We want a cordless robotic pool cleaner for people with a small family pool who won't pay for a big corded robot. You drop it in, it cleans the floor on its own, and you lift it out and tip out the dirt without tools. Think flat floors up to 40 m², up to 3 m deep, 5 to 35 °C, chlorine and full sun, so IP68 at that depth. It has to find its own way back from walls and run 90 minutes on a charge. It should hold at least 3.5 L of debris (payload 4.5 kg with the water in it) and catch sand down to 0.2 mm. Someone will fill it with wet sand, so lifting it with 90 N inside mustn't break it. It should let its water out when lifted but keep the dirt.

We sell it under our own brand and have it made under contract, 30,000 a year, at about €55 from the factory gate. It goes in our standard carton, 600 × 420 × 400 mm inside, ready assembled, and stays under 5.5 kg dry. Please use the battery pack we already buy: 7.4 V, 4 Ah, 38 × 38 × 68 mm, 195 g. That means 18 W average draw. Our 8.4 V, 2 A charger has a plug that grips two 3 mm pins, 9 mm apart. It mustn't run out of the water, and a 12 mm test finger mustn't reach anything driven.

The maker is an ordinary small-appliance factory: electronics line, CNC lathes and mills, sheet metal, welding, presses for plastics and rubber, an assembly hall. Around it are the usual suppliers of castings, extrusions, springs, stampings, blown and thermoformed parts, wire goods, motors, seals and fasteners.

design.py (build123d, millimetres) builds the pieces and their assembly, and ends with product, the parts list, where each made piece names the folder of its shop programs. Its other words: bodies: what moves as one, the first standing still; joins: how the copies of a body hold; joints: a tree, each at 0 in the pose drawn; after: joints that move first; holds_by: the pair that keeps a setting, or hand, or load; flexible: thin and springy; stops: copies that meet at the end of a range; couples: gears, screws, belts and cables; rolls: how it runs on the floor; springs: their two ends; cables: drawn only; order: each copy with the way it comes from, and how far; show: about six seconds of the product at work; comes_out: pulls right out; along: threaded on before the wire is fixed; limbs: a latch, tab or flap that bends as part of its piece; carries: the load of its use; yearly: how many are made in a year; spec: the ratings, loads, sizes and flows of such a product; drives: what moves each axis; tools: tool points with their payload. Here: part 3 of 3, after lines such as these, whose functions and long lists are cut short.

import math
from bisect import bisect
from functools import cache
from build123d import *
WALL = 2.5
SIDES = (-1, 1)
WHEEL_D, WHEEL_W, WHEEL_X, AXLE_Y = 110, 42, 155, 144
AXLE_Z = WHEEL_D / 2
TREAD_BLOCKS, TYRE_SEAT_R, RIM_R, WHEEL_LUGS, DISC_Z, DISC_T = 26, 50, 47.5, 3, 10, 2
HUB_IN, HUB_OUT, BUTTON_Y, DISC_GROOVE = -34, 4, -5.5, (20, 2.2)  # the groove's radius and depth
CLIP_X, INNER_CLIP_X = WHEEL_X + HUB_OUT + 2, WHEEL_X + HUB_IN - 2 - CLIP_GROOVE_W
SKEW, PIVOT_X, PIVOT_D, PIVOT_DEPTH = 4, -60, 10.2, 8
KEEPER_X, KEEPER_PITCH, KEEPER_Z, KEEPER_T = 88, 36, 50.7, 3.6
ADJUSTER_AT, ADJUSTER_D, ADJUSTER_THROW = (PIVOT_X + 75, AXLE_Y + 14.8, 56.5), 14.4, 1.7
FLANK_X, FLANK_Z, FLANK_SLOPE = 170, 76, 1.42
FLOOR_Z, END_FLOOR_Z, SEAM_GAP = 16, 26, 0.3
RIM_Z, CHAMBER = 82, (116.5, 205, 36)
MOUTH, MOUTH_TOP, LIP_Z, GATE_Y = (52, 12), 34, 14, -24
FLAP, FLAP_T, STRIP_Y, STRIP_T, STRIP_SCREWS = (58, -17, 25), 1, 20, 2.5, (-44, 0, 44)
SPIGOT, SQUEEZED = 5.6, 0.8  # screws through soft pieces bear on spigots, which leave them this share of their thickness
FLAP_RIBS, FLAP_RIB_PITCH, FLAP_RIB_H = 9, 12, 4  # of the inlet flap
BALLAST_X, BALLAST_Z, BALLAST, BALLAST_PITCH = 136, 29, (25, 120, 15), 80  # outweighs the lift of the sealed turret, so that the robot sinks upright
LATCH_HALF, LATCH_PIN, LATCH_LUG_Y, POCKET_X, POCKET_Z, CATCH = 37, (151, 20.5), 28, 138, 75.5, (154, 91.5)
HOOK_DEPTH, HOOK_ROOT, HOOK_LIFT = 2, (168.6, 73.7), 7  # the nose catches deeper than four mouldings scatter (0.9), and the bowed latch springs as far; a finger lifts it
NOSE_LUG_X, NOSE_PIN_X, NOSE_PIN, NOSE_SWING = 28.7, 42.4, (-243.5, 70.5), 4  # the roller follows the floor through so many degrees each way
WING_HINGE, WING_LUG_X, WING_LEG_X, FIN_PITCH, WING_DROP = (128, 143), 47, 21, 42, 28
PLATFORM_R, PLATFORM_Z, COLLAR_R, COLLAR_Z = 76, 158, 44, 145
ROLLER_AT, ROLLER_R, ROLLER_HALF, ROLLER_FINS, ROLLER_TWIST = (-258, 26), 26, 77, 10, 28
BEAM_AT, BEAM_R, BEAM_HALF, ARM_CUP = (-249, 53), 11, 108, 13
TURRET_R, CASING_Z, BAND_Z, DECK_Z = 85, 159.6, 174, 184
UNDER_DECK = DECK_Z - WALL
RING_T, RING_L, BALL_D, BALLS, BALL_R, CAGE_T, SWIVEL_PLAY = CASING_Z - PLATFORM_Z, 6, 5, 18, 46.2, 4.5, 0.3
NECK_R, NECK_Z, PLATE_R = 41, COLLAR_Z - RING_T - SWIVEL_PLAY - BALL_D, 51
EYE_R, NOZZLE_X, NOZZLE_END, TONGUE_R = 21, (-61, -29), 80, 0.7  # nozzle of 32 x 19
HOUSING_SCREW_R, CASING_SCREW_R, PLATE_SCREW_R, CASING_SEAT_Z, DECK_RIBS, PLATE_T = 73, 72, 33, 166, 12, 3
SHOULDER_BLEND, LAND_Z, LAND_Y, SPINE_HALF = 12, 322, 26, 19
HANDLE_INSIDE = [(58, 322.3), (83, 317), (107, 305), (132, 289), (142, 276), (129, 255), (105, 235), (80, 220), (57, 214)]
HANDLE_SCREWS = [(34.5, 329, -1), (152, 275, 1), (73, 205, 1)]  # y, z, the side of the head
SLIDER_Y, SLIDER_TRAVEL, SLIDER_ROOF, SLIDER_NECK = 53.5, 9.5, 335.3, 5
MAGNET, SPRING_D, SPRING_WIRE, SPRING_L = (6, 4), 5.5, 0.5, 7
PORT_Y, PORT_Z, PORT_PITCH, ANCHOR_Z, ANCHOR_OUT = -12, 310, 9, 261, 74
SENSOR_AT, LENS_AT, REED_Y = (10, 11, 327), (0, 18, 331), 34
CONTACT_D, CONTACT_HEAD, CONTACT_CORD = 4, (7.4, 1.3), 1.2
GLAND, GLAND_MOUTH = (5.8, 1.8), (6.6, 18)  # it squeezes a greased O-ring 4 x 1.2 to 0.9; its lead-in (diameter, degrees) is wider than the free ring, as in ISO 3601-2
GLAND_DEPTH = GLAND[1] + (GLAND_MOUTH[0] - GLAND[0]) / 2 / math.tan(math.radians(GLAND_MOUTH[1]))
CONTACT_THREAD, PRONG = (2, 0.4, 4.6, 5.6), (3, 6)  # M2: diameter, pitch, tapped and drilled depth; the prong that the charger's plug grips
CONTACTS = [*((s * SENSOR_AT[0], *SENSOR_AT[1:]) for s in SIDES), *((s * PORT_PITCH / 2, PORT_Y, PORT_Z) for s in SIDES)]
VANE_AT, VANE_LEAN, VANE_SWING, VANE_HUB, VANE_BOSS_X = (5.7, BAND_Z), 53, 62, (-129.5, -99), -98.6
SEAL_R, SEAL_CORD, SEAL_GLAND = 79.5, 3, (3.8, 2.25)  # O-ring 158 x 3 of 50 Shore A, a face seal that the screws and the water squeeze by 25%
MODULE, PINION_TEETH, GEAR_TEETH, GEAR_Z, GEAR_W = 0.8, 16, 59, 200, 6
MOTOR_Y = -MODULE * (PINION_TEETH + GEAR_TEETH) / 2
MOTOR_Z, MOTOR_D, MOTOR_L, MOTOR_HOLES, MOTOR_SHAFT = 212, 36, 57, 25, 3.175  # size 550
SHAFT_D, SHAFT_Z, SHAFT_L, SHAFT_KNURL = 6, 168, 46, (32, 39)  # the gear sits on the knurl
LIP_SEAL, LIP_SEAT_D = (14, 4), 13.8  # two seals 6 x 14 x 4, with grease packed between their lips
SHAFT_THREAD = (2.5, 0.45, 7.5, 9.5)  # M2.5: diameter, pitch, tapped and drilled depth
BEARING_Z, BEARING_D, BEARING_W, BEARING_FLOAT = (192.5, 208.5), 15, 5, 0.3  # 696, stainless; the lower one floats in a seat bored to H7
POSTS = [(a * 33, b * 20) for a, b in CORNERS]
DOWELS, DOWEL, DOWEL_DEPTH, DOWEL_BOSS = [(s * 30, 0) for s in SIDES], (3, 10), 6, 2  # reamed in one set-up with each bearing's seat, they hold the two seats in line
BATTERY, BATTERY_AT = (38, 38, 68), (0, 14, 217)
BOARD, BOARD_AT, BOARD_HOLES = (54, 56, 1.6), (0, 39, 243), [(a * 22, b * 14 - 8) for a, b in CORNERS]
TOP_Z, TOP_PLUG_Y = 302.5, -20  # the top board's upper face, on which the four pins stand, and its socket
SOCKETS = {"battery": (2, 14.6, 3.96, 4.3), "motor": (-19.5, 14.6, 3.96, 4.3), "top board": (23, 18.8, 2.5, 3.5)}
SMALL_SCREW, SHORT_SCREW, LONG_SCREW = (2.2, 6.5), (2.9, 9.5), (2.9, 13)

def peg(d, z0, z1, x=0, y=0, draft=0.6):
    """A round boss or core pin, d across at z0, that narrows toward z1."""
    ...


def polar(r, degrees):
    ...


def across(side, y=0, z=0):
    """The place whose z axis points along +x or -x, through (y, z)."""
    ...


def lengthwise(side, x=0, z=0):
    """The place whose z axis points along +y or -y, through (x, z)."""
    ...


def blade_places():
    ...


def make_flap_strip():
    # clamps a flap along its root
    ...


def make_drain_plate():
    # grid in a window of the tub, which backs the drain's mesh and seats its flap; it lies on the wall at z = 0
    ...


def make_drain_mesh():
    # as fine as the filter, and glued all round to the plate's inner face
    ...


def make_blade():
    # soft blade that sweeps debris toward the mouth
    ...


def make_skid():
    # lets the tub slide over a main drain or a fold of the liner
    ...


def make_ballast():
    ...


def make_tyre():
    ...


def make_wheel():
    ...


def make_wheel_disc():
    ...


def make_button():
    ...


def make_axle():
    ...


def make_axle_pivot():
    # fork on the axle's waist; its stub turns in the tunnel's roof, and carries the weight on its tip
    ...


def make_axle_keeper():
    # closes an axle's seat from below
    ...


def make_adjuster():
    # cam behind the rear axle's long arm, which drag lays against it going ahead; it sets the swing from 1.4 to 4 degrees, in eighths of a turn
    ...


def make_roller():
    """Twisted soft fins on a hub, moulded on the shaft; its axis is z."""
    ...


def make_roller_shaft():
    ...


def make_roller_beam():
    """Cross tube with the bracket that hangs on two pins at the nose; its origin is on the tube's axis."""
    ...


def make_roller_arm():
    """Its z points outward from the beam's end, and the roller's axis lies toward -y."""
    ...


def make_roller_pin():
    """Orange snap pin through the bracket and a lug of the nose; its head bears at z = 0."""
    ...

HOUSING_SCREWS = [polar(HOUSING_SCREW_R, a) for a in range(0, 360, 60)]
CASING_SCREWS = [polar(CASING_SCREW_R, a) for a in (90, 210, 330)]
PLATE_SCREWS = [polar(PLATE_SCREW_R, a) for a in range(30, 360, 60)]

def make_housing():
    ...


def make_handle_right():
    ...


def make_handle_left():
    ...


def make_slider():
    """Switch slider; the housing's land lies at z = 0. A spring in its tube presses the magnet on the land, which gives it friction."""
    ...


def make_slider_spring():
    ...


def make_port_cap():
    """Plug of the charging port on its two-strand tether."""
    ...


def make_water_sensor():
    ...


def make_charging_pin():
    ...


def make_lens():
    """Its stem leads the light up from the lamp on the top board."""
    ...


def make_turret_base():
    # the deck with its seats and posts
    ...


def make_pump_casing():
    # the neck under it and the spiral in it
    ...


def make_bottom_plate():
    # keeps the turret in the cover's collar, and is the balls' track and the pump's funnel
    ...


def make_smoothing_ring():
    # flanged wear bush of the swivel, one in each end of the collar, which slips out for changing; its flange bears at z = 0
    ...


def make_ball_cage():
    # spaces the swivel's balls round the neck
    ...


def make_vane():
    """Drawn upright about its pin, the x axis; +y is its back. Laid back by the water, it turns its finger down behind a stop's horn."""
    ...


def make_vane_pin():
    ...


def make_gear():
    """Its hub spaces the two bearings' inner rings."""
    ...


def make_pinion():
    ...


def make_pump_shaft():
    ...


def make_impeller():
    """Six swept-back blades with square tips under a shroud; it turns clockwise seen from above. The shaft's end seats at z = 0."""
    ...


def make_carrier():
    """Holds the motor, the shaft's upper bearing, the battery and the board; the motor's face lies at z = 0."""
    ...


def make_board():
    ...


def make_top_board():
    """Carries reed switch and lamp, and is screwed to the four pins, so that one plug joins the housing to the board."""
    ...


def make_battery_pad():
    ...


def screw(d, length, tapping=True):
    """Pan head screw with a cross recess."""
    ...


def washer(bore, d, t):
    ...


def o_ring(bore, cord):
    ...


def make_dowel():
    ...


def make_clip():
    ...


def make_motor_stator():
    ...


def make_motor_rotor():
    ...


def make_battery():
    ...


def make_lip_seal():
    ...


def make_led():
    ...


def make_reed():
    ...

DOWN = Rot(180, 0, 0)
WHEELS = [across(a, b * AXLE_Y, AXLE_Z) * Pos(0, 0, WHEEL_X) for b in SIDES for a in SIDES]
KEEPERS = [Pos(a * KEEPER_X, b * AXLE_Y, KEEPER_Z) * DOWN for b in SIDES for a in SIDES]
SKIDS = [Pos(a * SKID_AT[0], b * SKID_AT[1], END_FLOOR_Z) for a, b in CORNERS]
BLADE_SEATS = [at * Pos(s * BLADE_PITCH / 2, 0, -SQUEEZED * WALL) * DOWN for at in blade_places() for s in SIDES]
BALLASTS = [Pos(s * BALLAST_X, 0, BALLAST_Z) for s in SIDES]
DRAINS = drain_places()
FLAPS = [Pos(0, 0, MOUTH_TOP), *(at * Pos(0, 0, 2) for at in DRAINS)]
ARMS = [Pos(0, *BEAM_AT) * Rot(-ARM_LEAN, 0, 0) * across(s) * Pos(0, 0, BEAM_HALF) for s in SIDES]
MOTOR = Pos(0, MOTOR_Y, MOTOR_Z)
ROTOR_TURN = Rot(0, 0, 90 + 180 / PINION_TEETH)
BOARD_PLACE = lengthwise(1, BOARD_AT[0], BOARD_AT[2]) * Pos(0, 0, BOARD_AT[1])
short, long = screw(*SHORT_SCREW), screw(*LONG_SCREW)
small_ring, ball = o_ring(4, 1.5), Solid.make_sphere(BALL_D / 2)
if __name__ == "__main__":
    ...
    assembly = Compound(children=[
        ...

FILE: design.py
        *[at * Pos(0, STRIP_Y, SQUEEZED * FLAP_T) * make_flap_strip() for at in FLAPS],  # Flap strip
        *[at * Pos(x, STRIP_Y, SQUEEZED * FLAP_T + STRIP_T) * long for at in FLAPS for x in STRIP_SCREWS],  # Flap screw
        *[at * make_drain_plate() for at in DRAINS],  # Drain plate
        *[at * make_drain_mesh() for at in DRAINS],  # Drain mesh
        *[at * make_blade() for at in blade_places()],  # Blade
        *[at * washer(4.3, 9, 0.8) for at in BLADE_SEATS],  # Blade washer
        *[at * Pos(0, 0, 0.8) * short for at in BLADE_SEATS],  # Blade screw
        *[at * make_skid() for at in SKIDS],  # Skid
        *[at * Pos(0, 0, -WALL) * DOWN * short for at in SKIDS],  # Skid screw
        *[at * make_ballast() for at in BALLASTS],  # Ballast
        *[at * Pos(0, s * BALLAST_PITCH / 2, BALLAST[2]) * screw(3.5, 25) for at in BALLASTS for s in SIDES],  # Ballast screw
        *[across(1, s * AXLE_Y, AXLE_Z) * make_axle() for s in SIDES],  # Axle
        *[Pos(PIVOT_X, s * AXLE_Y, AXLE_Z) * make_axle_pivot() for s in SIDES],  # Axle pivot
        *[at * make_axle_keeper() for at in KEEPERS],  # Axle keeper
        *[at * Pos(0, s * KEEPER_PITCH / 2, KEEPER_T) * long for at in KEEPERS for s in SIDES],  # Keeper screw
        Pos(ADJUSTER_AT) * make_adjuster(),  # Adjuster-1
        Pos(ADJUSTER_AT) * Pos(0, 0, -WALL) * DOWN * short,  # Adjuster screw-1
        *[at * make_wheel() for at in WHEELS],  # Wheel
        *[at * make_tyre() for at in WHEELS],  # Tyre
        *[at * make_wheel_disc() for at in WHEELS],  # Wheel disc
        *[at * Pos(0, BUTTON_Y, DISC_Z + DISC_T + 7) * make_button() for at in WHEELS],  # Wheel button
        *[at * Pos(0, 0, z) * washer(8.4, 16, 1.6) for at in WHEELS for z in (HUB_IN - 1.9, HUB_OUT + 0.3)],  # Wheel washer
        *[at * Pos(0, 0, x - WHEEL_X + 0.05) * make_clip() for at in WHEELS for x in (INNER_CLIP_X, CLIP_X)],  # Wheel clip
        Pos(0, *BEAM_AT) * make_roller_beam(),  # Roller beam-1
        *[at * make_roller_arm() for at in ARMS],  # Roller arm
        *[at * Pos(0, 0, WALL - ARM_CUP) * long for at in ARMS],  # Arm screw
        *[across(s, *NOSE_PIN) * Pos(0, 0, NOSE_PIN_X) * make_roller_pin() for s in SIDES],  # Roller pin
        across(1, *ROLLER_AT) * make_roller(),  # Roller-1
        across(1, *ROLLER_AT) * make_roller_shaft(),  # Roller shaft-1
        *[at * make_smoothing_ring() for at in (Pos(0, 0, PLATFORM_Z), Pos(0, 0, COLLAR_Z) * DOWN)],  # Smoothing ring
        Pos(0, 0, NECK_Z) * make_ball_cage(),  # Ball cage-1
        *[Pos(*polar(BALL_R, 360 * k / BALLS), NECK_Z + BALL_D / 2) * ball for k in range(BALLS)],  # Swivel ball
        Location() * make_bottom_plate(),  # Bottom plate-1
        *[Pos(*at, NECK_Z - PLATE_T) * DOWN * long for at in PLATE_SCREWS],  # Plate screw
        Location() * make_pump_casing(),  # Pump casing-1
        *[Pos(*at, CASING_SEAT_Z - WALL) * DOWN * long for at in CASING_SCREWS],  # Casing screw
        Location() * make_turret_base(),  # Turret base-1
        Location() * make_housing(),  # Housing-1
        Pos(0, 0, DECK_Z + SEAL_GLAND[1] / 2) * o_ring(2 * SEAL_R - 0.4, SEAL_CORD),  # Housing seal-1
        *[Pos(*at, DECK_Z - 0.575) * small_ring for at in HOUSING_SCREWS],  # Screw seal
        *[Pos(*at, UNDER_DECK - 1) * DOWN * long for at in HOUSING_SCREWS],  # Housing screw
        Location() * make_handle_left(),  # Left handle half-1
        Location() * make_handle_right(),  # Right handle half-1
        *[across(s, y, z) * Pos(0, 0, 5) * screw(2.9, 16) for y, z, s in HANDLE_SCREWS],  # Handle screw
        Pos(0, SLIDER_Y, LAND_Z) * make_slider(),  # Slider-1
        Pos(0, SLIDER_Y, LAND_Z) * peg(MAGNET[0], 0, MAGNET[1], draft=0),  # Magnet-1
        Pos(0, SLIDER_Y, LAND_Z + MAGNET[1]) * make_slider_spring(),  # Slider spring-1
        Pos(0, REED_Y, LAND_Z - WALL) * make_reed(),  # Reed switch-1
        *[Pos(at) * make_water_sensor() for at in CONTACTS[:2]],  # Water sensor
        *[Pos(at) * make_charging_pin() for at in CONTACTS[2:]],  # Charging pin
        *[Pos(x, y, z - GLAND_DEPTH + GLAND[1] / 2) * o_ring(CONTACT_D, CONTACT_CORD) for x, y, z in CONTACTS],  # Contact seal
        Pos(LENS_AT) * make_lens(),  # Lens-1
        Pos(*LENS_AT[:2], TOP_Z) * make_led(),  # Lamp-1
        Pos(0, 0, TOP_Z - BOARD[2]) * make_top_board(),  # Top board-1
        *[Pos(x, y, TOP_Z - BOARD[2]) * DOWN * screw(2, 5, False) for x, y, _ in CONTACTS],  # Contact screw
        Location() * make_port_cap(),  # Port cap-1
        lengthwise(-1, 0, ANCHOR_Z) * Pos(0, 0, ANCHOR_OUT + 1.2) * washer(2.7, 6, 0.5),  # Cap washer-1
        lengthwise(-1, 0, ANCHOR_Z) * Pos(0, 0, ANCHOR_OUT + 1.7) * screw(*SMALL_SCREW),  # Cap screw-1
        Pos(0, *VANE_AT) * Rot(-VANE_LEAN, 0, 0) * make_vane(),  # Vane-1
        across(-1, *VANE_AT) * Pos(0, 0, 0.3 - VANE_HUB[0]) * make_vane_pin(),  # Vane pin-1
        *[Pos(0, 0, DECK_Z + k * LIP_SEAL[1]) * make_lip_seal() for k in range(2)],  # Lip seal
        *[Pos(0, 0, z) * washer(9, BEARING_D, BEARING_W) for z in BEARING_Z],  # Bearing outer ring
        *[Pos(0, 0, z) * washer(SHAFT_D, 8.9, BEARING_W) for z in BEARING_Z],  # Bearing inner ring
        Pos(0, 0, SHAFT_Z) * make_pump_shaft(),  # Pump shaft-1
        Pos(0, 0, GEAR_Z) * Rot(0, 0, -90) * make_gear(),  # Gear-1
        Pos(0, 0, SHAFT_Z) * make_impeller(),  # Impeller-1
        Pos(0, 0, SHAFT_Z - 2) * DOWN * screw(2.5, 8, False),  # Impeller screw-1
        *[Pos(*at, MOTOR_Z - WALL - DOWEL_DEPTH) * make_dowel() for at in DOWELS],  # Dowel
        Pos(0, 0, MOTOR_Z) * make_carrier(),  # Carrier-1
        *[Pos(*at, MOTOR_Z) * washer(3.2, 7, 0.5) for at in POSTS],  # Carrier washer
        *[Pos(*at, MOTOR_Z + 0.5) * short for at in POSTS],  # Carrier screw
        MOTOR * make_motor_stator(),  # Motor stator-1
        MOTOR * ROTOR_TURN * make_motor_rotor(),  # Motor rotor-1
        Pos(0, MOTOR_Y, GEAR_Z - 0.5) * ROTOR_TURN * make_pinion(),  # Pinion-1
        *[MOTOR * Pos(s * MOTOR_HOLES / 2, 0, -WALL) * DOWN * screw(3, 6, False) for s in SIDES],  # Motor screw
        Pos(BATTERY_AT) * make_battery(),  # Battery-1
        Pos(0, LAND_Y, BATTERY_AT[2] + BATTERY[2]) * make_battery_pad(),  # Battery pad-1
        BOARD_PLACE * make_board(),  # Board-1

        *[BOARD_PLACE * Pos(*at, BOARD[2]) * screw(*SMALL_SCREW) for at in BOARD_HOLES],  # Board screw
    ])


def made(folder, material, finish, **more):
    return {"folder": folder, "material": material, "finish": finish, **more}


def stainless(name):
    return {"bought": name, "finish": "stainless steel"}


def copies(name, *numbers):
    return [f"{name}-{k}" for k in numbers]


def each(name, count):
    return copies(name, *range(1, count + 1))


def hinge(name, on, at, axis, **more):
    return {"name": name, "type": "hinge", "on": on, "moves": name, "at": list(at), "axis": list(axis), **more}


def put(what, way=None, travel=30):
    step = {"put": [what] if isinstance(what, str) else what}
    return {**step, "from": [round(v, 3) for v in way], "travel": travel} if way else step


def clip_on(k, side):
    return {"put": [f"Wheel clip-{k}"], "path": [[0, -side * 12, 0], [side * 70, 0, 0]]}


def group(name, *steps):
    return {"group": name, "steps": list(steps)}


def lead(d, colour, start, heading, way, socket, pin):
    """A wire in the turret from a terminal, along the points of its way, into a pin of a socket."""
    first, row, pitch, high = SOCKETS[socket]
    x, y = pitch * (pin - 1) - first, BOARD_AT[1] + BOARD[2] + high
    points = [start, *way, (x, y, BOARD_AT[2] + BOARD[1] / 2)]
    headings = [heading, *((Vector(b) - Vector(a)).normalized() + (Vector(c) - Vector(b)).normalized() for a, b, c in zip(points, points[1:], points[2:])), BELOW, BELOW]
    points.append((x, y, BOARD_AT[2] + row + 1))
    return {"d": d, "finish": colour + " plastic", "through": [["turret", [round(v, 2) for v in p], [round(v, 2) for v in Vector(h).normalized()]] for p, h in zip(points, headings)]}


def drain_steps(k, place):
    """A drain is built aside, and glued into its window from outside."""
    out = (place * Pos(0, 0, 1)).position - place.position
    return [group(f"drain {k}", put(f"Drain plate-{k}"), put(f"Drain mesh-{k}", -out), put(f"Drain flap-{k}", out), put(f"Flap strip-{k + 1}", out), put(copies("Flap screw", 3 * k + 1, 3 * k + 2, 3 * k + 3), out)),
            {"put": [f"@drain {k}"], "path": [[round(v, 2) for v in 16 * out], [0, 0, -70]]}]


def flap_limb(name, copy, place, lift):
    root = place * Pos(0, STRIP_Y - 6, FLAP_T)
    return {"name": name, "of": copy, "box": [[-FLAP[0] - 1, FLAP[1] - 1, -1], [FLAP[0] + 1, STRIP_Y - 6, FLAP_T + FLAP_RIB_H + 1]],
            "at": [round(v, 2) for v in root.position], "axis": [round(v, 3) for v in (root * Pos(-1, 0, 0)).position - root.position], "range": [0, lift]}


def hook_limb(k, side):
    (x, z), (root_x, root_z) = LATCH_PIN, HOOK_ROOT
    return {"name": HOOK_NAMES[k - 1], "of": f"Latch-{k}", "box": [[POCKET_X - x, -LATCH_HALF, root_z - z], [FLANK_X + 2 - x, LATCH_HALF, CATCH[1] + 5 - z]],
            "at": [side * root_x, 0, root_z], "axis": [0, side, 0], "range": [0, HOOK_LIFT]}


ABOVE, BELOW, AHEAD, BEHIND = (0, 0, 1), (0, 0, -1), (0, -1, 0), (0, 1, 0)
WHEEL_NAMES = ["front left wheel", "front right wheel", "rear left wheel", "rear right wheel"]
WING_NAMES, LATCH_NAMES, LATCH_OPEN = ["front wing", "rear wing"], ["left latch", "right latch"], 30
HOOK_NAMES = ["left hook", "right hook"]
#           from the top board's plug, through a loop beside the battery that lets the housing be lifted 100 mm, to the board
HARNESS_WAY = [(-13, -18, 280), (-29, -13, 264), (-29, -13, 238), (-29, 0, 225), (-29, 13, 238), (-29, 14, 264), (-27, 24, 281), (-20, 38, 284)]
RATIO = GEAR_TEETH / PINION_TEETH
MOTOR_RPM, MOTOR_RATED, MOTOR_STALL, GEAR_EFFICIENCY = 4100, 0.027, 0.12, 0.95
TERMINAL_Z, PACK_EXIT = MOTOR_Z + MOTOR_L + 6, (BATTERY_AT[1] + BATTERY[1] / 2, BATTERY_AT[2] + BATTERY[2] - 4)
MOTOR_NAME = "brushed DC motor, size 550 with built-in fan, 7.4 V 18 W, 4100 rpm"
GREY, DARK, ORANGE, BLACK = "#8b9096 plastic", "#5f646b plastic", "#e8821e plastic", "#2e3036 plastic"

product = {
    "name": "Cordless jet-driven pool floor cleaner",
    "yearly": 30000,
    "pieces": {
        "Tub": made("tub", "ASA", "#7d8289 plastic"),
        "Cover": made("cover", "ASA", GREY),
        "White stop": made("stop", "ASA", "#e4e6e6 plastic"),
        "Orange stop": made("stop", "ASA", ORANGE),
        "Wing": made("wing", "ASA", GREY),
        "Wing float": made("wing_float", "foam", "black foam"),
        "Latch": made("latch", "acetal (POM)", GREY),
        "Wing pin": made("hinge_pin", "stainless steel 316", "stainless steel"),
        "Latch pin": made("hinge_pin", "stainless steel 316", "stainless steel"),
        "Filter frame": made("filter_frame", "PP", "white plastic"),
        "Inlet flap": made("inlet_flap", "silicone", ORANGE),
        "Drain flap": made("flap", "silicone", BLACK),
        "Flap strip": made("flap_strip", "PP", DARK),
        "Drain plate": made("drain_plate", "ASA", DARK),  # glued in with a 1.5 mm bead of silicone
        "Blade": made("blade", "TPE", BLACK),
        "Skid": made("skid", "acetal (POM)", ORANGE),
        "Ballast": made("ballast", "stainless steel 316", "stainless steel"),
        "Axle": made("axle", "stainless steel 316", "stainless steel"),
        "Axle pivot": made("axle_pivot", "acetal (POM)", BLACK),
        "Axle keeper": made("axle_keeper", "acetal (POM)", BLACK),
        "Adjuster": made("adjuster", "acetal (POM)", ORANGE),
        "Wheel": made("wheel", "PP", GREY),
        "Tyre": made("tyre", "TPE", "#74787e plastic"),
        "Wheel disc": made("wheel_disc", "ASA", GREY),
        "Wheel button": made("button", "ASA", ORANGE),
        "Roller beam": made("roller_beam", "ASA", GREY),
        "Roller arm": made("roller_arm", "ASA", "#a9adb2 plastic"),
        "Roller pin": made("roller_pin", "acetal (POM)", ORANGE),
        "Roller": made("roller", "TPE", ORANGE),
        "Roller shaft": made("roller_shaft", "stainless steel 316", "stainless steel"),
        "Smoothing ring": made("smoothing_ring", "acetal (POM)", "white plastic"),
        "Ball cage": made("ball_cage", "PP", "white plastic"),
        "Bottom plate": made("bottom_plate", "acetal (POM)", "white plastic"),
        "Pump casing": made("pump_casing", "ASA", ORANGE),
        "Turret base": made("turret_base", "PP-GF30", GREY),
        "Housing": made("housing", "ASA", GREY),
        "Left handle half": made("handle_left", "ASA", GREY),
        "Right handle half": made("handle_right", "ASA", GREY),
        "Slider": made("slider", "ASA", GREY),
        "Slider spring": made("slider_spring", "stainless steel 304", "stainless steel"),
        **{name: made(folder, "stainless steel 316", "stainless steel", threads=[{"male": False, "d": CONTACT_THREAD[0], "pitch": CONTACT_THREAD[1], "from": [0, 0, TOP_Z - z], "to": [0, 0, TOP_Z - z + CONTACT_THREAD[2]]}])
           for name, folder, z in (("Water sensor", "water_sensor", SENSOR_AT[2]), ("Charging pin", "charging_pin", PORT_Z))},
        "Lens": made("lens", "PC", "clear"),
        "Port cap": made("port_cap", "TPE", "#3b3d46 plastic"),
        "Vane": made("vane", "PP", GREY),
        "Vane pin": made("vane_pin", "stainless steel 316", "stainless steel"),
        "Pump shaft": made("pump_shaft", "stainless steel 316", "stainless steel", threads=[{"male": False, "d": SHAFT_THREAD[0], "pitch": SHAFT_THREAD[1], "from": [0, 0, 0], "to": [0, 0, SHAFT_THREAD[2]]}]),  # ground, case-hardened with carbon below 500 C, polished
        "Gear": made("gear", "PA6", "white plastic"),
        "Pinion": made("pinion", "acetal (POM)", "white plastic"),
        "Impeller": made("impeller", "PP-GF30", BLACK),
        "Carrier": made("carrier", "PA6-GF30", BLACK),
        "Battery pad": made("battery_pad", "foam", "black foam"),
        "Board": made("board", "FR4", "green"),
        "Top board": made("top_board", "FR4", "green"),
        **{name + " screw": stainless("TAPPING 2.9x9.5") for name in ("Stop", "Blade", "Skid", "Adjuster", "Carrier")},
        **{name + " screw": stainless("TAPPING 2.9x13") for name in ("Flap", "Keeper", "Arm", "Plate", "Casing", "Housing")},
        "Handle screw": stainless("TAPPING 2.9x16"),
        "Cap screw": {"bought": "TAPPING 2.2x6.5", "finish": "blackened stainless steel"},
        "Cap washer": {"bought": "ISO7089 M2.5", "finish": "blackened stainless steel"},
        "Ballast screw": stainless("TAPPING 3.5x25"),
        "Board screw": stainless("TAPPING 2.2x6.5"),
        "Impeller screw": stainless("ISO7045 M2.5x8"),  # set with thread-locking compound
        "Motor screw": stainless("ISO7045 M3x6"),  # set with thread-locking compound
        "Contact screw": stainless("ISO7045 M2x5"),
        "Dowel": stainless("ISO2338 3x10"),
        "Swivel ball": {"bought": "BALL 5", "material": "acetal (POM)", "finish": "white plastic"},
        "Blade washer": stainless("ISO7089 M4"),
        "Wheel washer": stainless("ISO7089 M8"),
        "Carrier washer": stainless("ISO7089 M3"),
        "Wheel clip": stainless("DIN6799 6"),
        "Housing seal": {"bought": "ORING 158x3", "material": "rubber EPDM"},
        "Screw seal": {"bought": "ORING 4x1.5", "material": "rubber EPDM"},
        "Contact seal": {"bought": "ORING 4x1.2", "material": "rubber EPDM"},
        "Magnet": {"bought": "neodymium disc magnet 4 x 2, sealed in a plastic case 6 x 4", "material": "acetal (POM)", "finish": "black plastic", "grams": 0.3},
        "Lamp": {"bought": "LED 3", "finish": "green plastic"},
        "Bearing outer ring": {"bought": "BEARING 696", "material": "stainless steel 420", "finish": "stainless steel"},
        "Bearing inner ring": {"bought": "BEARING 696", "material": "stainless steel 420", "finish": "stainless steel"},
        "Lip seal": {"bought": "rotary shaft seal 6 x 14 x 4, stainless spring", "material": "rubber FKM", "finish": "black rubber", "grams": 1},
        "Filter mesh": {"bought": "woven filter mesh 180 um, stainless 316, die-cut", "material": "stainless steel 316", "finish": "stainless steel", "grams": 45, "flexible": True},
        "Drain mesh": {"bought": "woven filter mesh 180 um, stainless 316, die-cut 100 x 26", "material": "stainless steel 316", "finish": "stainless steel", "grams": 1.3},
        "Reed switch": {"bought": "reed switch in a moulded case 18 x 4 x 3.5, 24 V 0.5 A", "material": "ABS", "finish": "black plastic", "grams": 1},
        "Battery": {"bought": "lithium-ion battery pack 2S2P 18650, 7.4 V 4000 mAh, with protection circuit and thermistor", "material": "PVC", "finish": "blue plastic", "grams": 195},
        "Motor stator": {"bought": MOTOR_NAME, "material": "steel DC01", "finish": "zinc steel", "grams": 135,
                         "threads": [{"male": False, "d": 3, "pitch": 0.5, "from": [s * MOTOR_HOLES / 2, 0, 0], "to": [s * MOTOR_HOLES / 2, 0, 5]} for s in SIDES]},
        "Motor rotor": {"bought": MOTOR_NAME, "material": "steel C45", "finish": "steel", "grams": 85},
    },
    "bodies": {
        "chassis": ["Tub-1"],
        "rear axle": ["Axle-2", "Axle pivot-2", *copies("Wheel washer", 5, 6, 7, 8), *copies("Wheel clip", 5, 6, 7, 8)],
        **{name: [f"{piece}-{k}" for piece in ("Wheel", "Tyre", "Wheel disc", "Wheel button")] for k, name in enumerate(WHEEL_NAMES, 1)},
        "roller frame": ["Roller beam-1", *each("Roller arm", 2), *each("Arm screw", 2)],
        "roller": ["Roller-1", "Roller shaft-1"],
        **{name: [f"Latch-{k}", *copies("Latch pin", 2 * k - 1, 2 * k)] for k, name in enumerate(LATCH_NAMES, 1)},
        "cover": ["Cover-1", "White stop-1", "Orange stop-1", *each("Stop screw", 2), *each("Smoothing ring", 2)],  # the rings lie loose between cover and turret
        **{name: [f"Wing-{k}", f"Wing float-{k}", *copies("Wing pin", 2 * k - 1, 2 * k)] for k, name in enumerate(WING_NAMES, 1)},
        "turret": ["Turret base-1", "Housing-1", "Housing seal-1", *each("Screw seal", 6), *each("Housing screw", 6), "Pump casing-1", *each("Casing screw", 3), "Bottom plate-1", *each("Plate screw", 6),
                   "Ball cage-1", *each("Swivel ball", BALLS),  # cage and balls run round at half the turret's speed
                   "Top board-1", *each("Contact screw", 4), *each("Dowel", 2),
                   "Left handle half-1", "Right handle half-1", *each("Handle screw", 3), "Reed switch-1", *each("Water sensor", 2), *each("Charging pin", 2), *each("Contact seal", 4), "Lens-1", "Lamp-1", "Port cap-1", "Cap washer-1", "Cap screw-1",
                   "Vane pin-1", *each("Lip seal", 2), *each("Bearing outer ring", 2), "Carrier-1", *each("Carrier washer", 4), *each("Carrier screw", 4), "Motor stator-1", *each("Motor screw", 2),
                   "Battery-1", "Battery pad-1", "Board-1", *each("Board screw", 4)],
        "vane": ["Vane-1"],
        "switch": ["Slider-1", "Magnet-1", "Slider spring-1"],
        "impeller": ["Pump shaft-1", "Gear-1", "Impeller-1", "Impeller screw-1", *each("Bearing inner ring", 2)],
        "rotor": ["Motor rotor-1", "Pinion-1"],
    },
    "joins": [
        ["Filter frame-1", "Filter mesh-1", "overmould"], ["Filter frame-1", "Tub-1", "rests"],
        *[join for k in range(1, 5) for join in ([f"Drain plate-{k}", "Tub-1", "glue"], [f"Drain mesh-{k}", f"Drain plate-{k}", "glue"])],
        *[[f"Roller pin-{k}", "Tub-1", "snap"] for k in (1, 2)], ["Roller-1", "Roller shaft-1", "overmould"],
        *[[f"Axle pivot-{k}", f"Axle-{k}", "snap"] for k in (1, 2)],
        ["Housing seal-1", "Turret base-1", "press"],  # stretched onto its spigot
        *[join for k in range(1, 5) for join in (
            [f"Tyre-{k}", f"Wheel-{k}", "press"], [f"Wheel disc-{k}", f"Wheel-{k}", "snap"], [f"Wheel button-{k}", f"Wheel disc-{k}", "glue"],
            *([clip, f"Axle-{(k + 1) // 2}", "snap"] for clip in copies("Wheel clip", 2 * k - 1, 2 * k)), [f"Latch pin-{k}", f"Latch-{(k + 1) // 2}", "press"], [f"Wing pin-{k}", f"Wing-{(k + 1) // 2}", "press"])],
        *[join for k in (1, 2) for join in (
            [f"Wing float-{k}", f"Wing-{k}", "glue"], [f"Water sensor-{k}", "Housing-1", "press"], [f"Charging pin-{k}", "Housing-1", "press"], [f"Bearing inner ring-{k}", "Pump shaft-1", "press"],
            [f"Lip seal-{k}", "Turret base-1", "press"], [f"Dowel-{k}", "Turret base-1", "press"])],
        ["Lens-1", "Housing-1", "glue"], ["Lamp-1", "Top board-1", "solder"], ["Reed switch-1", "Top board-1", "solder"], ["Battery pad-1", "Battery-1", "glue"],
        ["Vane pin-1", "Turret base-1", "press"], ["Bearing outer ring-2", "Carrier-1", "press"],
        ["Gear-1", "Pump shaft-1", "press"], ["Pinion-1", "Motor rotor-1", "press"],
    ],
    "joints": [
        hinge("rear axle", "chassis", (PIVOT_X, AXLE_Y, AXLE_Z), ABOVE, range=[0, SKEW], holds_by="load"),
        *[hinge(name, "rear axle" if at.position.Y > 0 else "chassis", (round(v, 2) for v in at.position), (1, 0, 0)) for name, at in zip(WHEEL_NAMES, WHEELS)],
        hinge("roller frame", "chassis", (0, *NOSE_PIN), (1, 0, 0), range=[-NOSE_SWING, NOSE_SWING], holds_by="load", lifted=True),
        hinge("roller", "roller frame", (0, *ROLLER_AT), (1, 0, 0)),
        *[hinge(name, "chassis", (s * LATCH_PIN[0], 0, LATCH_PIN[1]), (0, s, 0), range=[0, LATCH_OPEN], holds_by=[f"Latch-{k}", "Cover-1"], after={HOOK_NAMES[k - 1]: HOOK_LIFT}) for k, s, name in zip((1, 2), SIDES, LATCH_NAMES)],
        {"name": "cover", "type": "slide", "on": "chassis", "moves": "cover", "at": [0, 0, RIM_Z], "axis": list(ABOVE), "range": [0, 80], "comes_out": True, "holds_by": "hand", "after": dict.fromkeys(LATCH_NAMES, LATCH_OPEN)},
        *[hinge(name, "cover", (0, s * WING_HINGE[0], WING_HINGE[1]), (-s, 0, 0), range=[0, WING_DROP], holds_by="posed") for s, name in zip(SIDES, WING_NAMES)],
        hinge("turret", "cover", (0, 0, CASING_Z), ABOVE, after={"vane": VANE_LEAN}),
        hinge("vane", "turret", (sum(VANE_HUB) / 2, *VANE_AT), (1, 0, 0), range=[0, VANE_SWING], holds_by="load"),
        {"name": "switch", "type": "slide", "on": "turret", "moves": "switch", "at": [0, SLIDER_Y, SLIDER_ROOF], "axis": list(AHEAD), "range": [0, SLIDER_TRAVEL], "holds_by": ["Magnet-1", "Housing-1"]},
        hinge("impeller", "turret", (0, 0, GEAR_Z), BELOW),
        hinge("rotor", "turret", (0, MOTOR_Y, MOTOR_Z), BELOW),
    ],
    "stops": [{"joint": "vane", "at": at, "between": ["Vane-1", "Turret base-1"]} for at in (0, VANE_SWING)]
             + [{"joint": "rear axle", "at": at, "between": ["Axle-2", copy]} for at, copy in ((0, "Tub-1"), (SKEW, "Adjuster-1"))]
             + [{"joint": "roller frame", "at": s * NOSE_SWING, "between": ["Roller beam-1", "Tub-1"]} for s in SIDES]
             + [{"joint": "switch", "at": at, "between": ["Slider-1", "Right handle half-1"]} for at in (0, SLIDER_TRAVEL)]
             + [{"joint": name, "at": at, "between": [f"Wing-{k}", "Cover-1"]} for k, name in enumerate(WING_NAMES, 1) for at in (0, WING_DROP)]
             + [{"joint": name, "at": LATCH_OPEN, "between": [f"Latch-{k}", "Tub-1"]} for k, name in enumerate(LATCH_NAMES, 1)],
    "springs": [{"copy": "Slider spring-1", "from": ["switch", [0, SLIDER_Y, LAND_Z + MAGNET[1]]], "to": ["switch", [0, SLIDER_Y, LAND_Z + MAGNET[1] + SPRING_L]]}],
    "couples": [{"follows": "rotor", "drive": "impeller", "ratio": -RATIO, "between": ["Pinion-1", "Gear-1"]}],
    "limbs": [flap_limb("inlet flap", "Inlet flap-1", FLAPS[0], 60), *(flap_limb(f"drain flap {k}", f"Drain flap-{k}", FLAPS[k], 40) for k in range(1, 5)),
              *(hook_limb(k, s) for k, s in zip((1, 2), SIDES))],
    "rolls": {"along": list(AHEAD), "wheels": [*([name, f"Tyre-{k}"] for k, name in enumerate(WHEEL_NAMES, 1)), ["roller", "Roller-1"]]},
    # The impeller takes 0.096 N m at 1110 rpm; 71 L/min leave the nozzle at 2.1 m/s and push with 2.5 N, 45 mm beside the turret's axis
    "drives": [{"joint": "impeller", "by": ["Motor stator-1", "Motor rotor-1"], "rated": round(MOTOR_RATED * RATIO * GEAR_EFFICIENCY, 3), "peak": round(MOTOR_STALL * RATIO * GEAR_EFFICIENCY, 2),
                "speed": round(6 * MOTOR_RPM / RATIO), "brake": False}],
    "tools": [{"on": "Tub-1", "at": [0, 0, LIP_Z], "payload_kg": 4.5}],  # the chamber full of water and debris
    # Rails
    #   +BATT   7.4 V (6.0 to 8.4) from the pack at J1, through the time-lag fuse F1 of 5 A; 2.4 A running, 9.5 A stalled, which U2 cuts off
    #   +5V     from the regulator U1, 20 mA, live while the reed switch is closed (by D3) or the adaptor is plugged in (by D2)
    #   CHARGE  8.4 V 2 A from the current-limited adaptor, by the charging pins, the top board and J3, through the back-to-back MOSFETs Q2 and Q3.
    #           U2 closes them only while the pack is between 0 and 45 C and not full; open, they keep the pins dead under water
    # Loads and inputs
    #   pump motor      low-side MOSFET Q1, freewheel diode D1, shunt R3 with its amplifier U3 (0.4 V an ampere); two leads of 0.75 mm2 to J2; locked out while the adaptor is plugged in
    #   pack            two leads of 0.75 mm2 and the thermistor's lead to J1; the controller U2 reads its voltage and temperature, running and on charge
    #   top board       one sleeved harness of seven cores, with a keyed plug at each end, to J3; 0.34 mm2 for CHARGE and ground on pins 7 and 6
    #   reed switch     feeds U1, so that opening it drops Q1's gate and stops the pump; J3 pins 1 and 2
    #   lamp            an output of U2, J3 pin 3: steady when running or full, blinking when low or on charge, flashing fast when too hot or cold
    #   water sensors   pulsed by U2 through R6, read across R7; J3 pins 4 and 5
    "cables": [
        *[lead(d, colour, (x, *PACK_EXIT), BEHIND, [], "battery", pin) for d, colour, x, pin in ((1, "white", -2, 1), (1.8, "black", 2, 2), (1.8, "red", 6, 3))],
        lead(1.8, "red", (-14, MOTOR_Y, TERMINAL_Z), ABOVE, [(-5, -33, 284), (11, -27, 285), (21, -12, 282), (23, 6, 280), (22, 31, 281)], "motor", 1),
        lead(1.8, "black", (14, MOTOR_Y, TERMINAL_Z), ABOVE, [(21, -22, 283), (27, 4, 284), (25, 31, 284)], "motor", 2),
        lead(4, "grey", (0, TOP_PLUG_Y, TOP_Z - BOARD[2] - 6), BELOW, HARNESS_WAY, "top board", 4),
    ],
    "order": [
        group("top board", put("Top board-1"), put(["Lamp-1", "Reed switch-1"], ABOVE)),
        group("housing", put("Housing-1"), put(each("Contact seal", 4), ABOVE), put(each("Water sensor", 2), ABOVE, 40), put(each("Charging pin", 2), ABOVE), put("Lens-1", ABOVE, 40),
              put("@top board", BELOW, 140), put(each("Contact screw", 4), BELOW, 130)),
        group("spindle", put("Pump shaft-1"), put("Gear-1", ABOVE), put(["Bearing outer ring-1", "Bearing inner ring-1"], BELOW)),
        group("carrier", put("Carrier-1"), put(["Bearing outer ring-2", "Bearing inner ring-2"], BELOW), put(["Motor stator-1", "Motor rotor-1"], ABOVE, 70), put(each("Motor screw", 2), BELOW), put("Pinion-1", BELOW),
              put("@spindle", BELOW),  # pressed in against an anvil that comes down through the battery's cradle onto the inner ring
              put("Board-1", BEHIND), put(each("Board screw", 4), BEHIND)),
        group("slider", put("Slider-1"), put("Slider spring-1", BELOW), put("Magnet-1", BELOW)),
        group("turret", put("Turret base-1"), put("Lip seal-1", ABOVE), put("Lip seal-2", ABOVE), put(each("Dowel", 2), ABOVE), put("@carrier", ABOVE, 50),
              put(each("Carrier washer", 4), ABOVE, 80), put(each("Carrier screw", 4), ABOVE, 90), put("Battery-1", ABOVE, 80), put("Battery pad-1", ABOVE),
              put("Housing seal-1", ABOVE, 110), put(each("Screw seal", 6), ABOVE), put("@housing", ABOVE, 110),
              put(each("Housing screw", 6), BELOW), put("Impeller-1", BELOW), put("Impeller screw-1", BELOW), put("Pump casing-1", BELOW), put(each("Casing screw", 3), BELOW),
              put("@slider", ABOVE), *[{"put": [f"{name} handle half-1"], "path": [[s * 9, 0, 0], [0, 40, 40]]} for s, name in zip(SIDES, ("Left", "Right"))],
              *[put(f"Handle screw-{k}", (s, 0, 0), 90) for k, (_, _, s) in enumerate(HANDLE_SCREWS, 1)],
              put("Port cap-1", (0, -0.6, 0.8)), put("Cap washer-1", AHEAD), put("Cap screw-1", AHEAD), put("Vane-1", (-1, 0, 0), 60), put("Vane pin-1", (-1, 0, 0), 50)),
        *[group(name, put(f"Wing-{k}"), put(f"Wing float-{k}", BELOW)) for k, name in enumerate(WING_NAMES, 1)],
        group("thrust bearing", put("Bottom plate-1"), put("Ball cage-1", ABOVE), put(each("Swivel ball", BALLS), ABOVE)),
        group("top", put("Cover-1"), put("Smoothing ring-1", ABOVE), put(["White stop-1", "Orange stop-1"], ABOVE), put(each("Stop screw", 2), ABOVE),
              *[put("@" + name, ABOVE, 50) for name in WING_NAMES], *[put(f"Wing pin-{k}", (s, 0, 0), 120) for k, s in enumerate((1, -1, -1, 1), 1)],
              put("@turret", ABOVE, 40), put("Smoothing ring-2", BELOW, 100), put("@thrust bearing", BELOW, 110), put(each("Plate screw", 6), BELOW, 100)),
        # frame and roller leave their moulds with mesh and shaft in them
        group("filter", put("Filter mesh-1"), put("Filter frame-1", ABOVE)),
        group("roller", put("Roller shaft-1"), put("Roller-1", (1, 0, 0), 180)),
        group("roller frame", put("Roller beam-1"), put("Roller arm-1", (-1, 0, 0)), put("@roller", (1, 0, 0), 210), put("Roller arm-2", (1, 0, 0), 50), put("Arm screw-1", (-1, 0, 0)), put("Arm screw-2", (1, 0, 0))),
        *[group(name, put(f"Wheel-{k}"), put(f"Tyre-{k}", (-s, 0, 0), 60)) for k, s, name in zip(range(1, 5), 2 * SIDES, WHEEL_NAMES)],
        put("Tub-1"), put("Inlet flap-1", ABOVE, 100), put("Flap strip-1", ABOVE, 100), put(copies("Flap screw", 1, 2, 3), ABOVE, 100),
        *[step for k, place in enumerate(DRAINS, 1) for step in drain_steps(k, place)],
        put(each("Ballast", 2), ABOVE, 100), put(each("Ballast screw", 4), ABOVE, 100),
        put(each("Blade", 4), BELOW), put(each("Blade washer", 8), BELOW), put(each("Blade screw", 8), BELOW), put(each("Skid", 4), BELOW), put(each("Skid screw", 4), BELOW),
        put("Adjuster-1", BELOW, 60), put("Adjuster screw-1", BELOW, 60), put(each("Axle pivot", 2), BELOW, 60), put(each("Axle", 2), BELOW, 60), put(each("Axle keeper", 4), BELOW, 60), put(each("Keeper screw", 8), BELOW, 60),
        *[step for k, s, name in zip(range(1, 5), 2 * SIDES, WHEEL_NAMES) for step in (
            clip_on(2 * k - 1, s), put(f"Wheel washer-{2 * k - 1}", (s, 0, 0), 70), put("@" + name, (s, 0, 0), 60),
            put(f"Wheel washer-{2 * k}", (s, 0, 0)), clip_on(2 * k, s), put(f"Wheel disc-{k}", (s, 0, 0)), put(f"Wheel button-{k}", (s, 0, 0)))],
        put("@roller frame", AHEAD, 50), put("Roller pin-1", (-1, 0, 0)), put("Roller pin-2", (1, 0, 0)),
        put("@filter", ABOVE, 70), put("@top", ABOVE, 90),
        *[step for k, s in zip((1, 2), SIDES) for step in (
            {"put": [f"Latch-{k}"], "path": [[0, 0, 0.8], [s * 40, 0, 0]]}, *({"put": [f"Latch pin-{2 * k - j}"], "path": [[0, way * 21, 0], [0, 0, -30]]} for j, way in ((1, -s), (0, s))))],
    ],
    "show": [
        {"move": {"switch": SLIDER_TRAVEL}, "light": True, "seconds": 0.4},
        {"move": {"roll": 300, "impeller": 1440, "inlet flap": 45, "front wing": WING_DROP, "rear axle": SKEW}, "seconds": 1.8},
        {"move": {"vane": VANE_LEAN, "impeller": 1800, "front wing": 0}, "seconds": 0.5, "steady": True},
        {"move": {"turret": 180, "impeller": 2880}, "seconds": 1.2, "steady": True},
        {"move": {"vane": 0, "impeller": 3240, "rear axle": 0, "rear wing": WING_DROP}, "seconds": 0.5, "steady": True},
        {"move": {"roll": 0, "impeller": 4680}, "seconds": 1.8},
    ],
    "carries": [{"on": ["Tub-1"], "newtons": 90}],  # the chamber full of wet sand
    "spec": {"size": [522, 364, 342], "grams": 4300, "volts": 7.4, "watts": 18, "run_hours": 1.5, "ip": 68,
             "loads": [{"on": f"{name} handle half-1", "newtons": 68, "way": list(ABOVE), "at": [s * 8, *HANDLE_INSIDE[1]]} for s, name in zip(SIDES, ("Left", "Right"))],
             "flows": [{"of": "water", "bar": 0.03, "in": [0, 0, FLOOR_Z + 3], "out": [sum(NOZZLE_X) / 2, NOZZLE_END - 4, BAND_Z - 2], "open": {"inlet flap": 60}, "shut": {"inlet flap": 0}, "bore": 15}]},
}
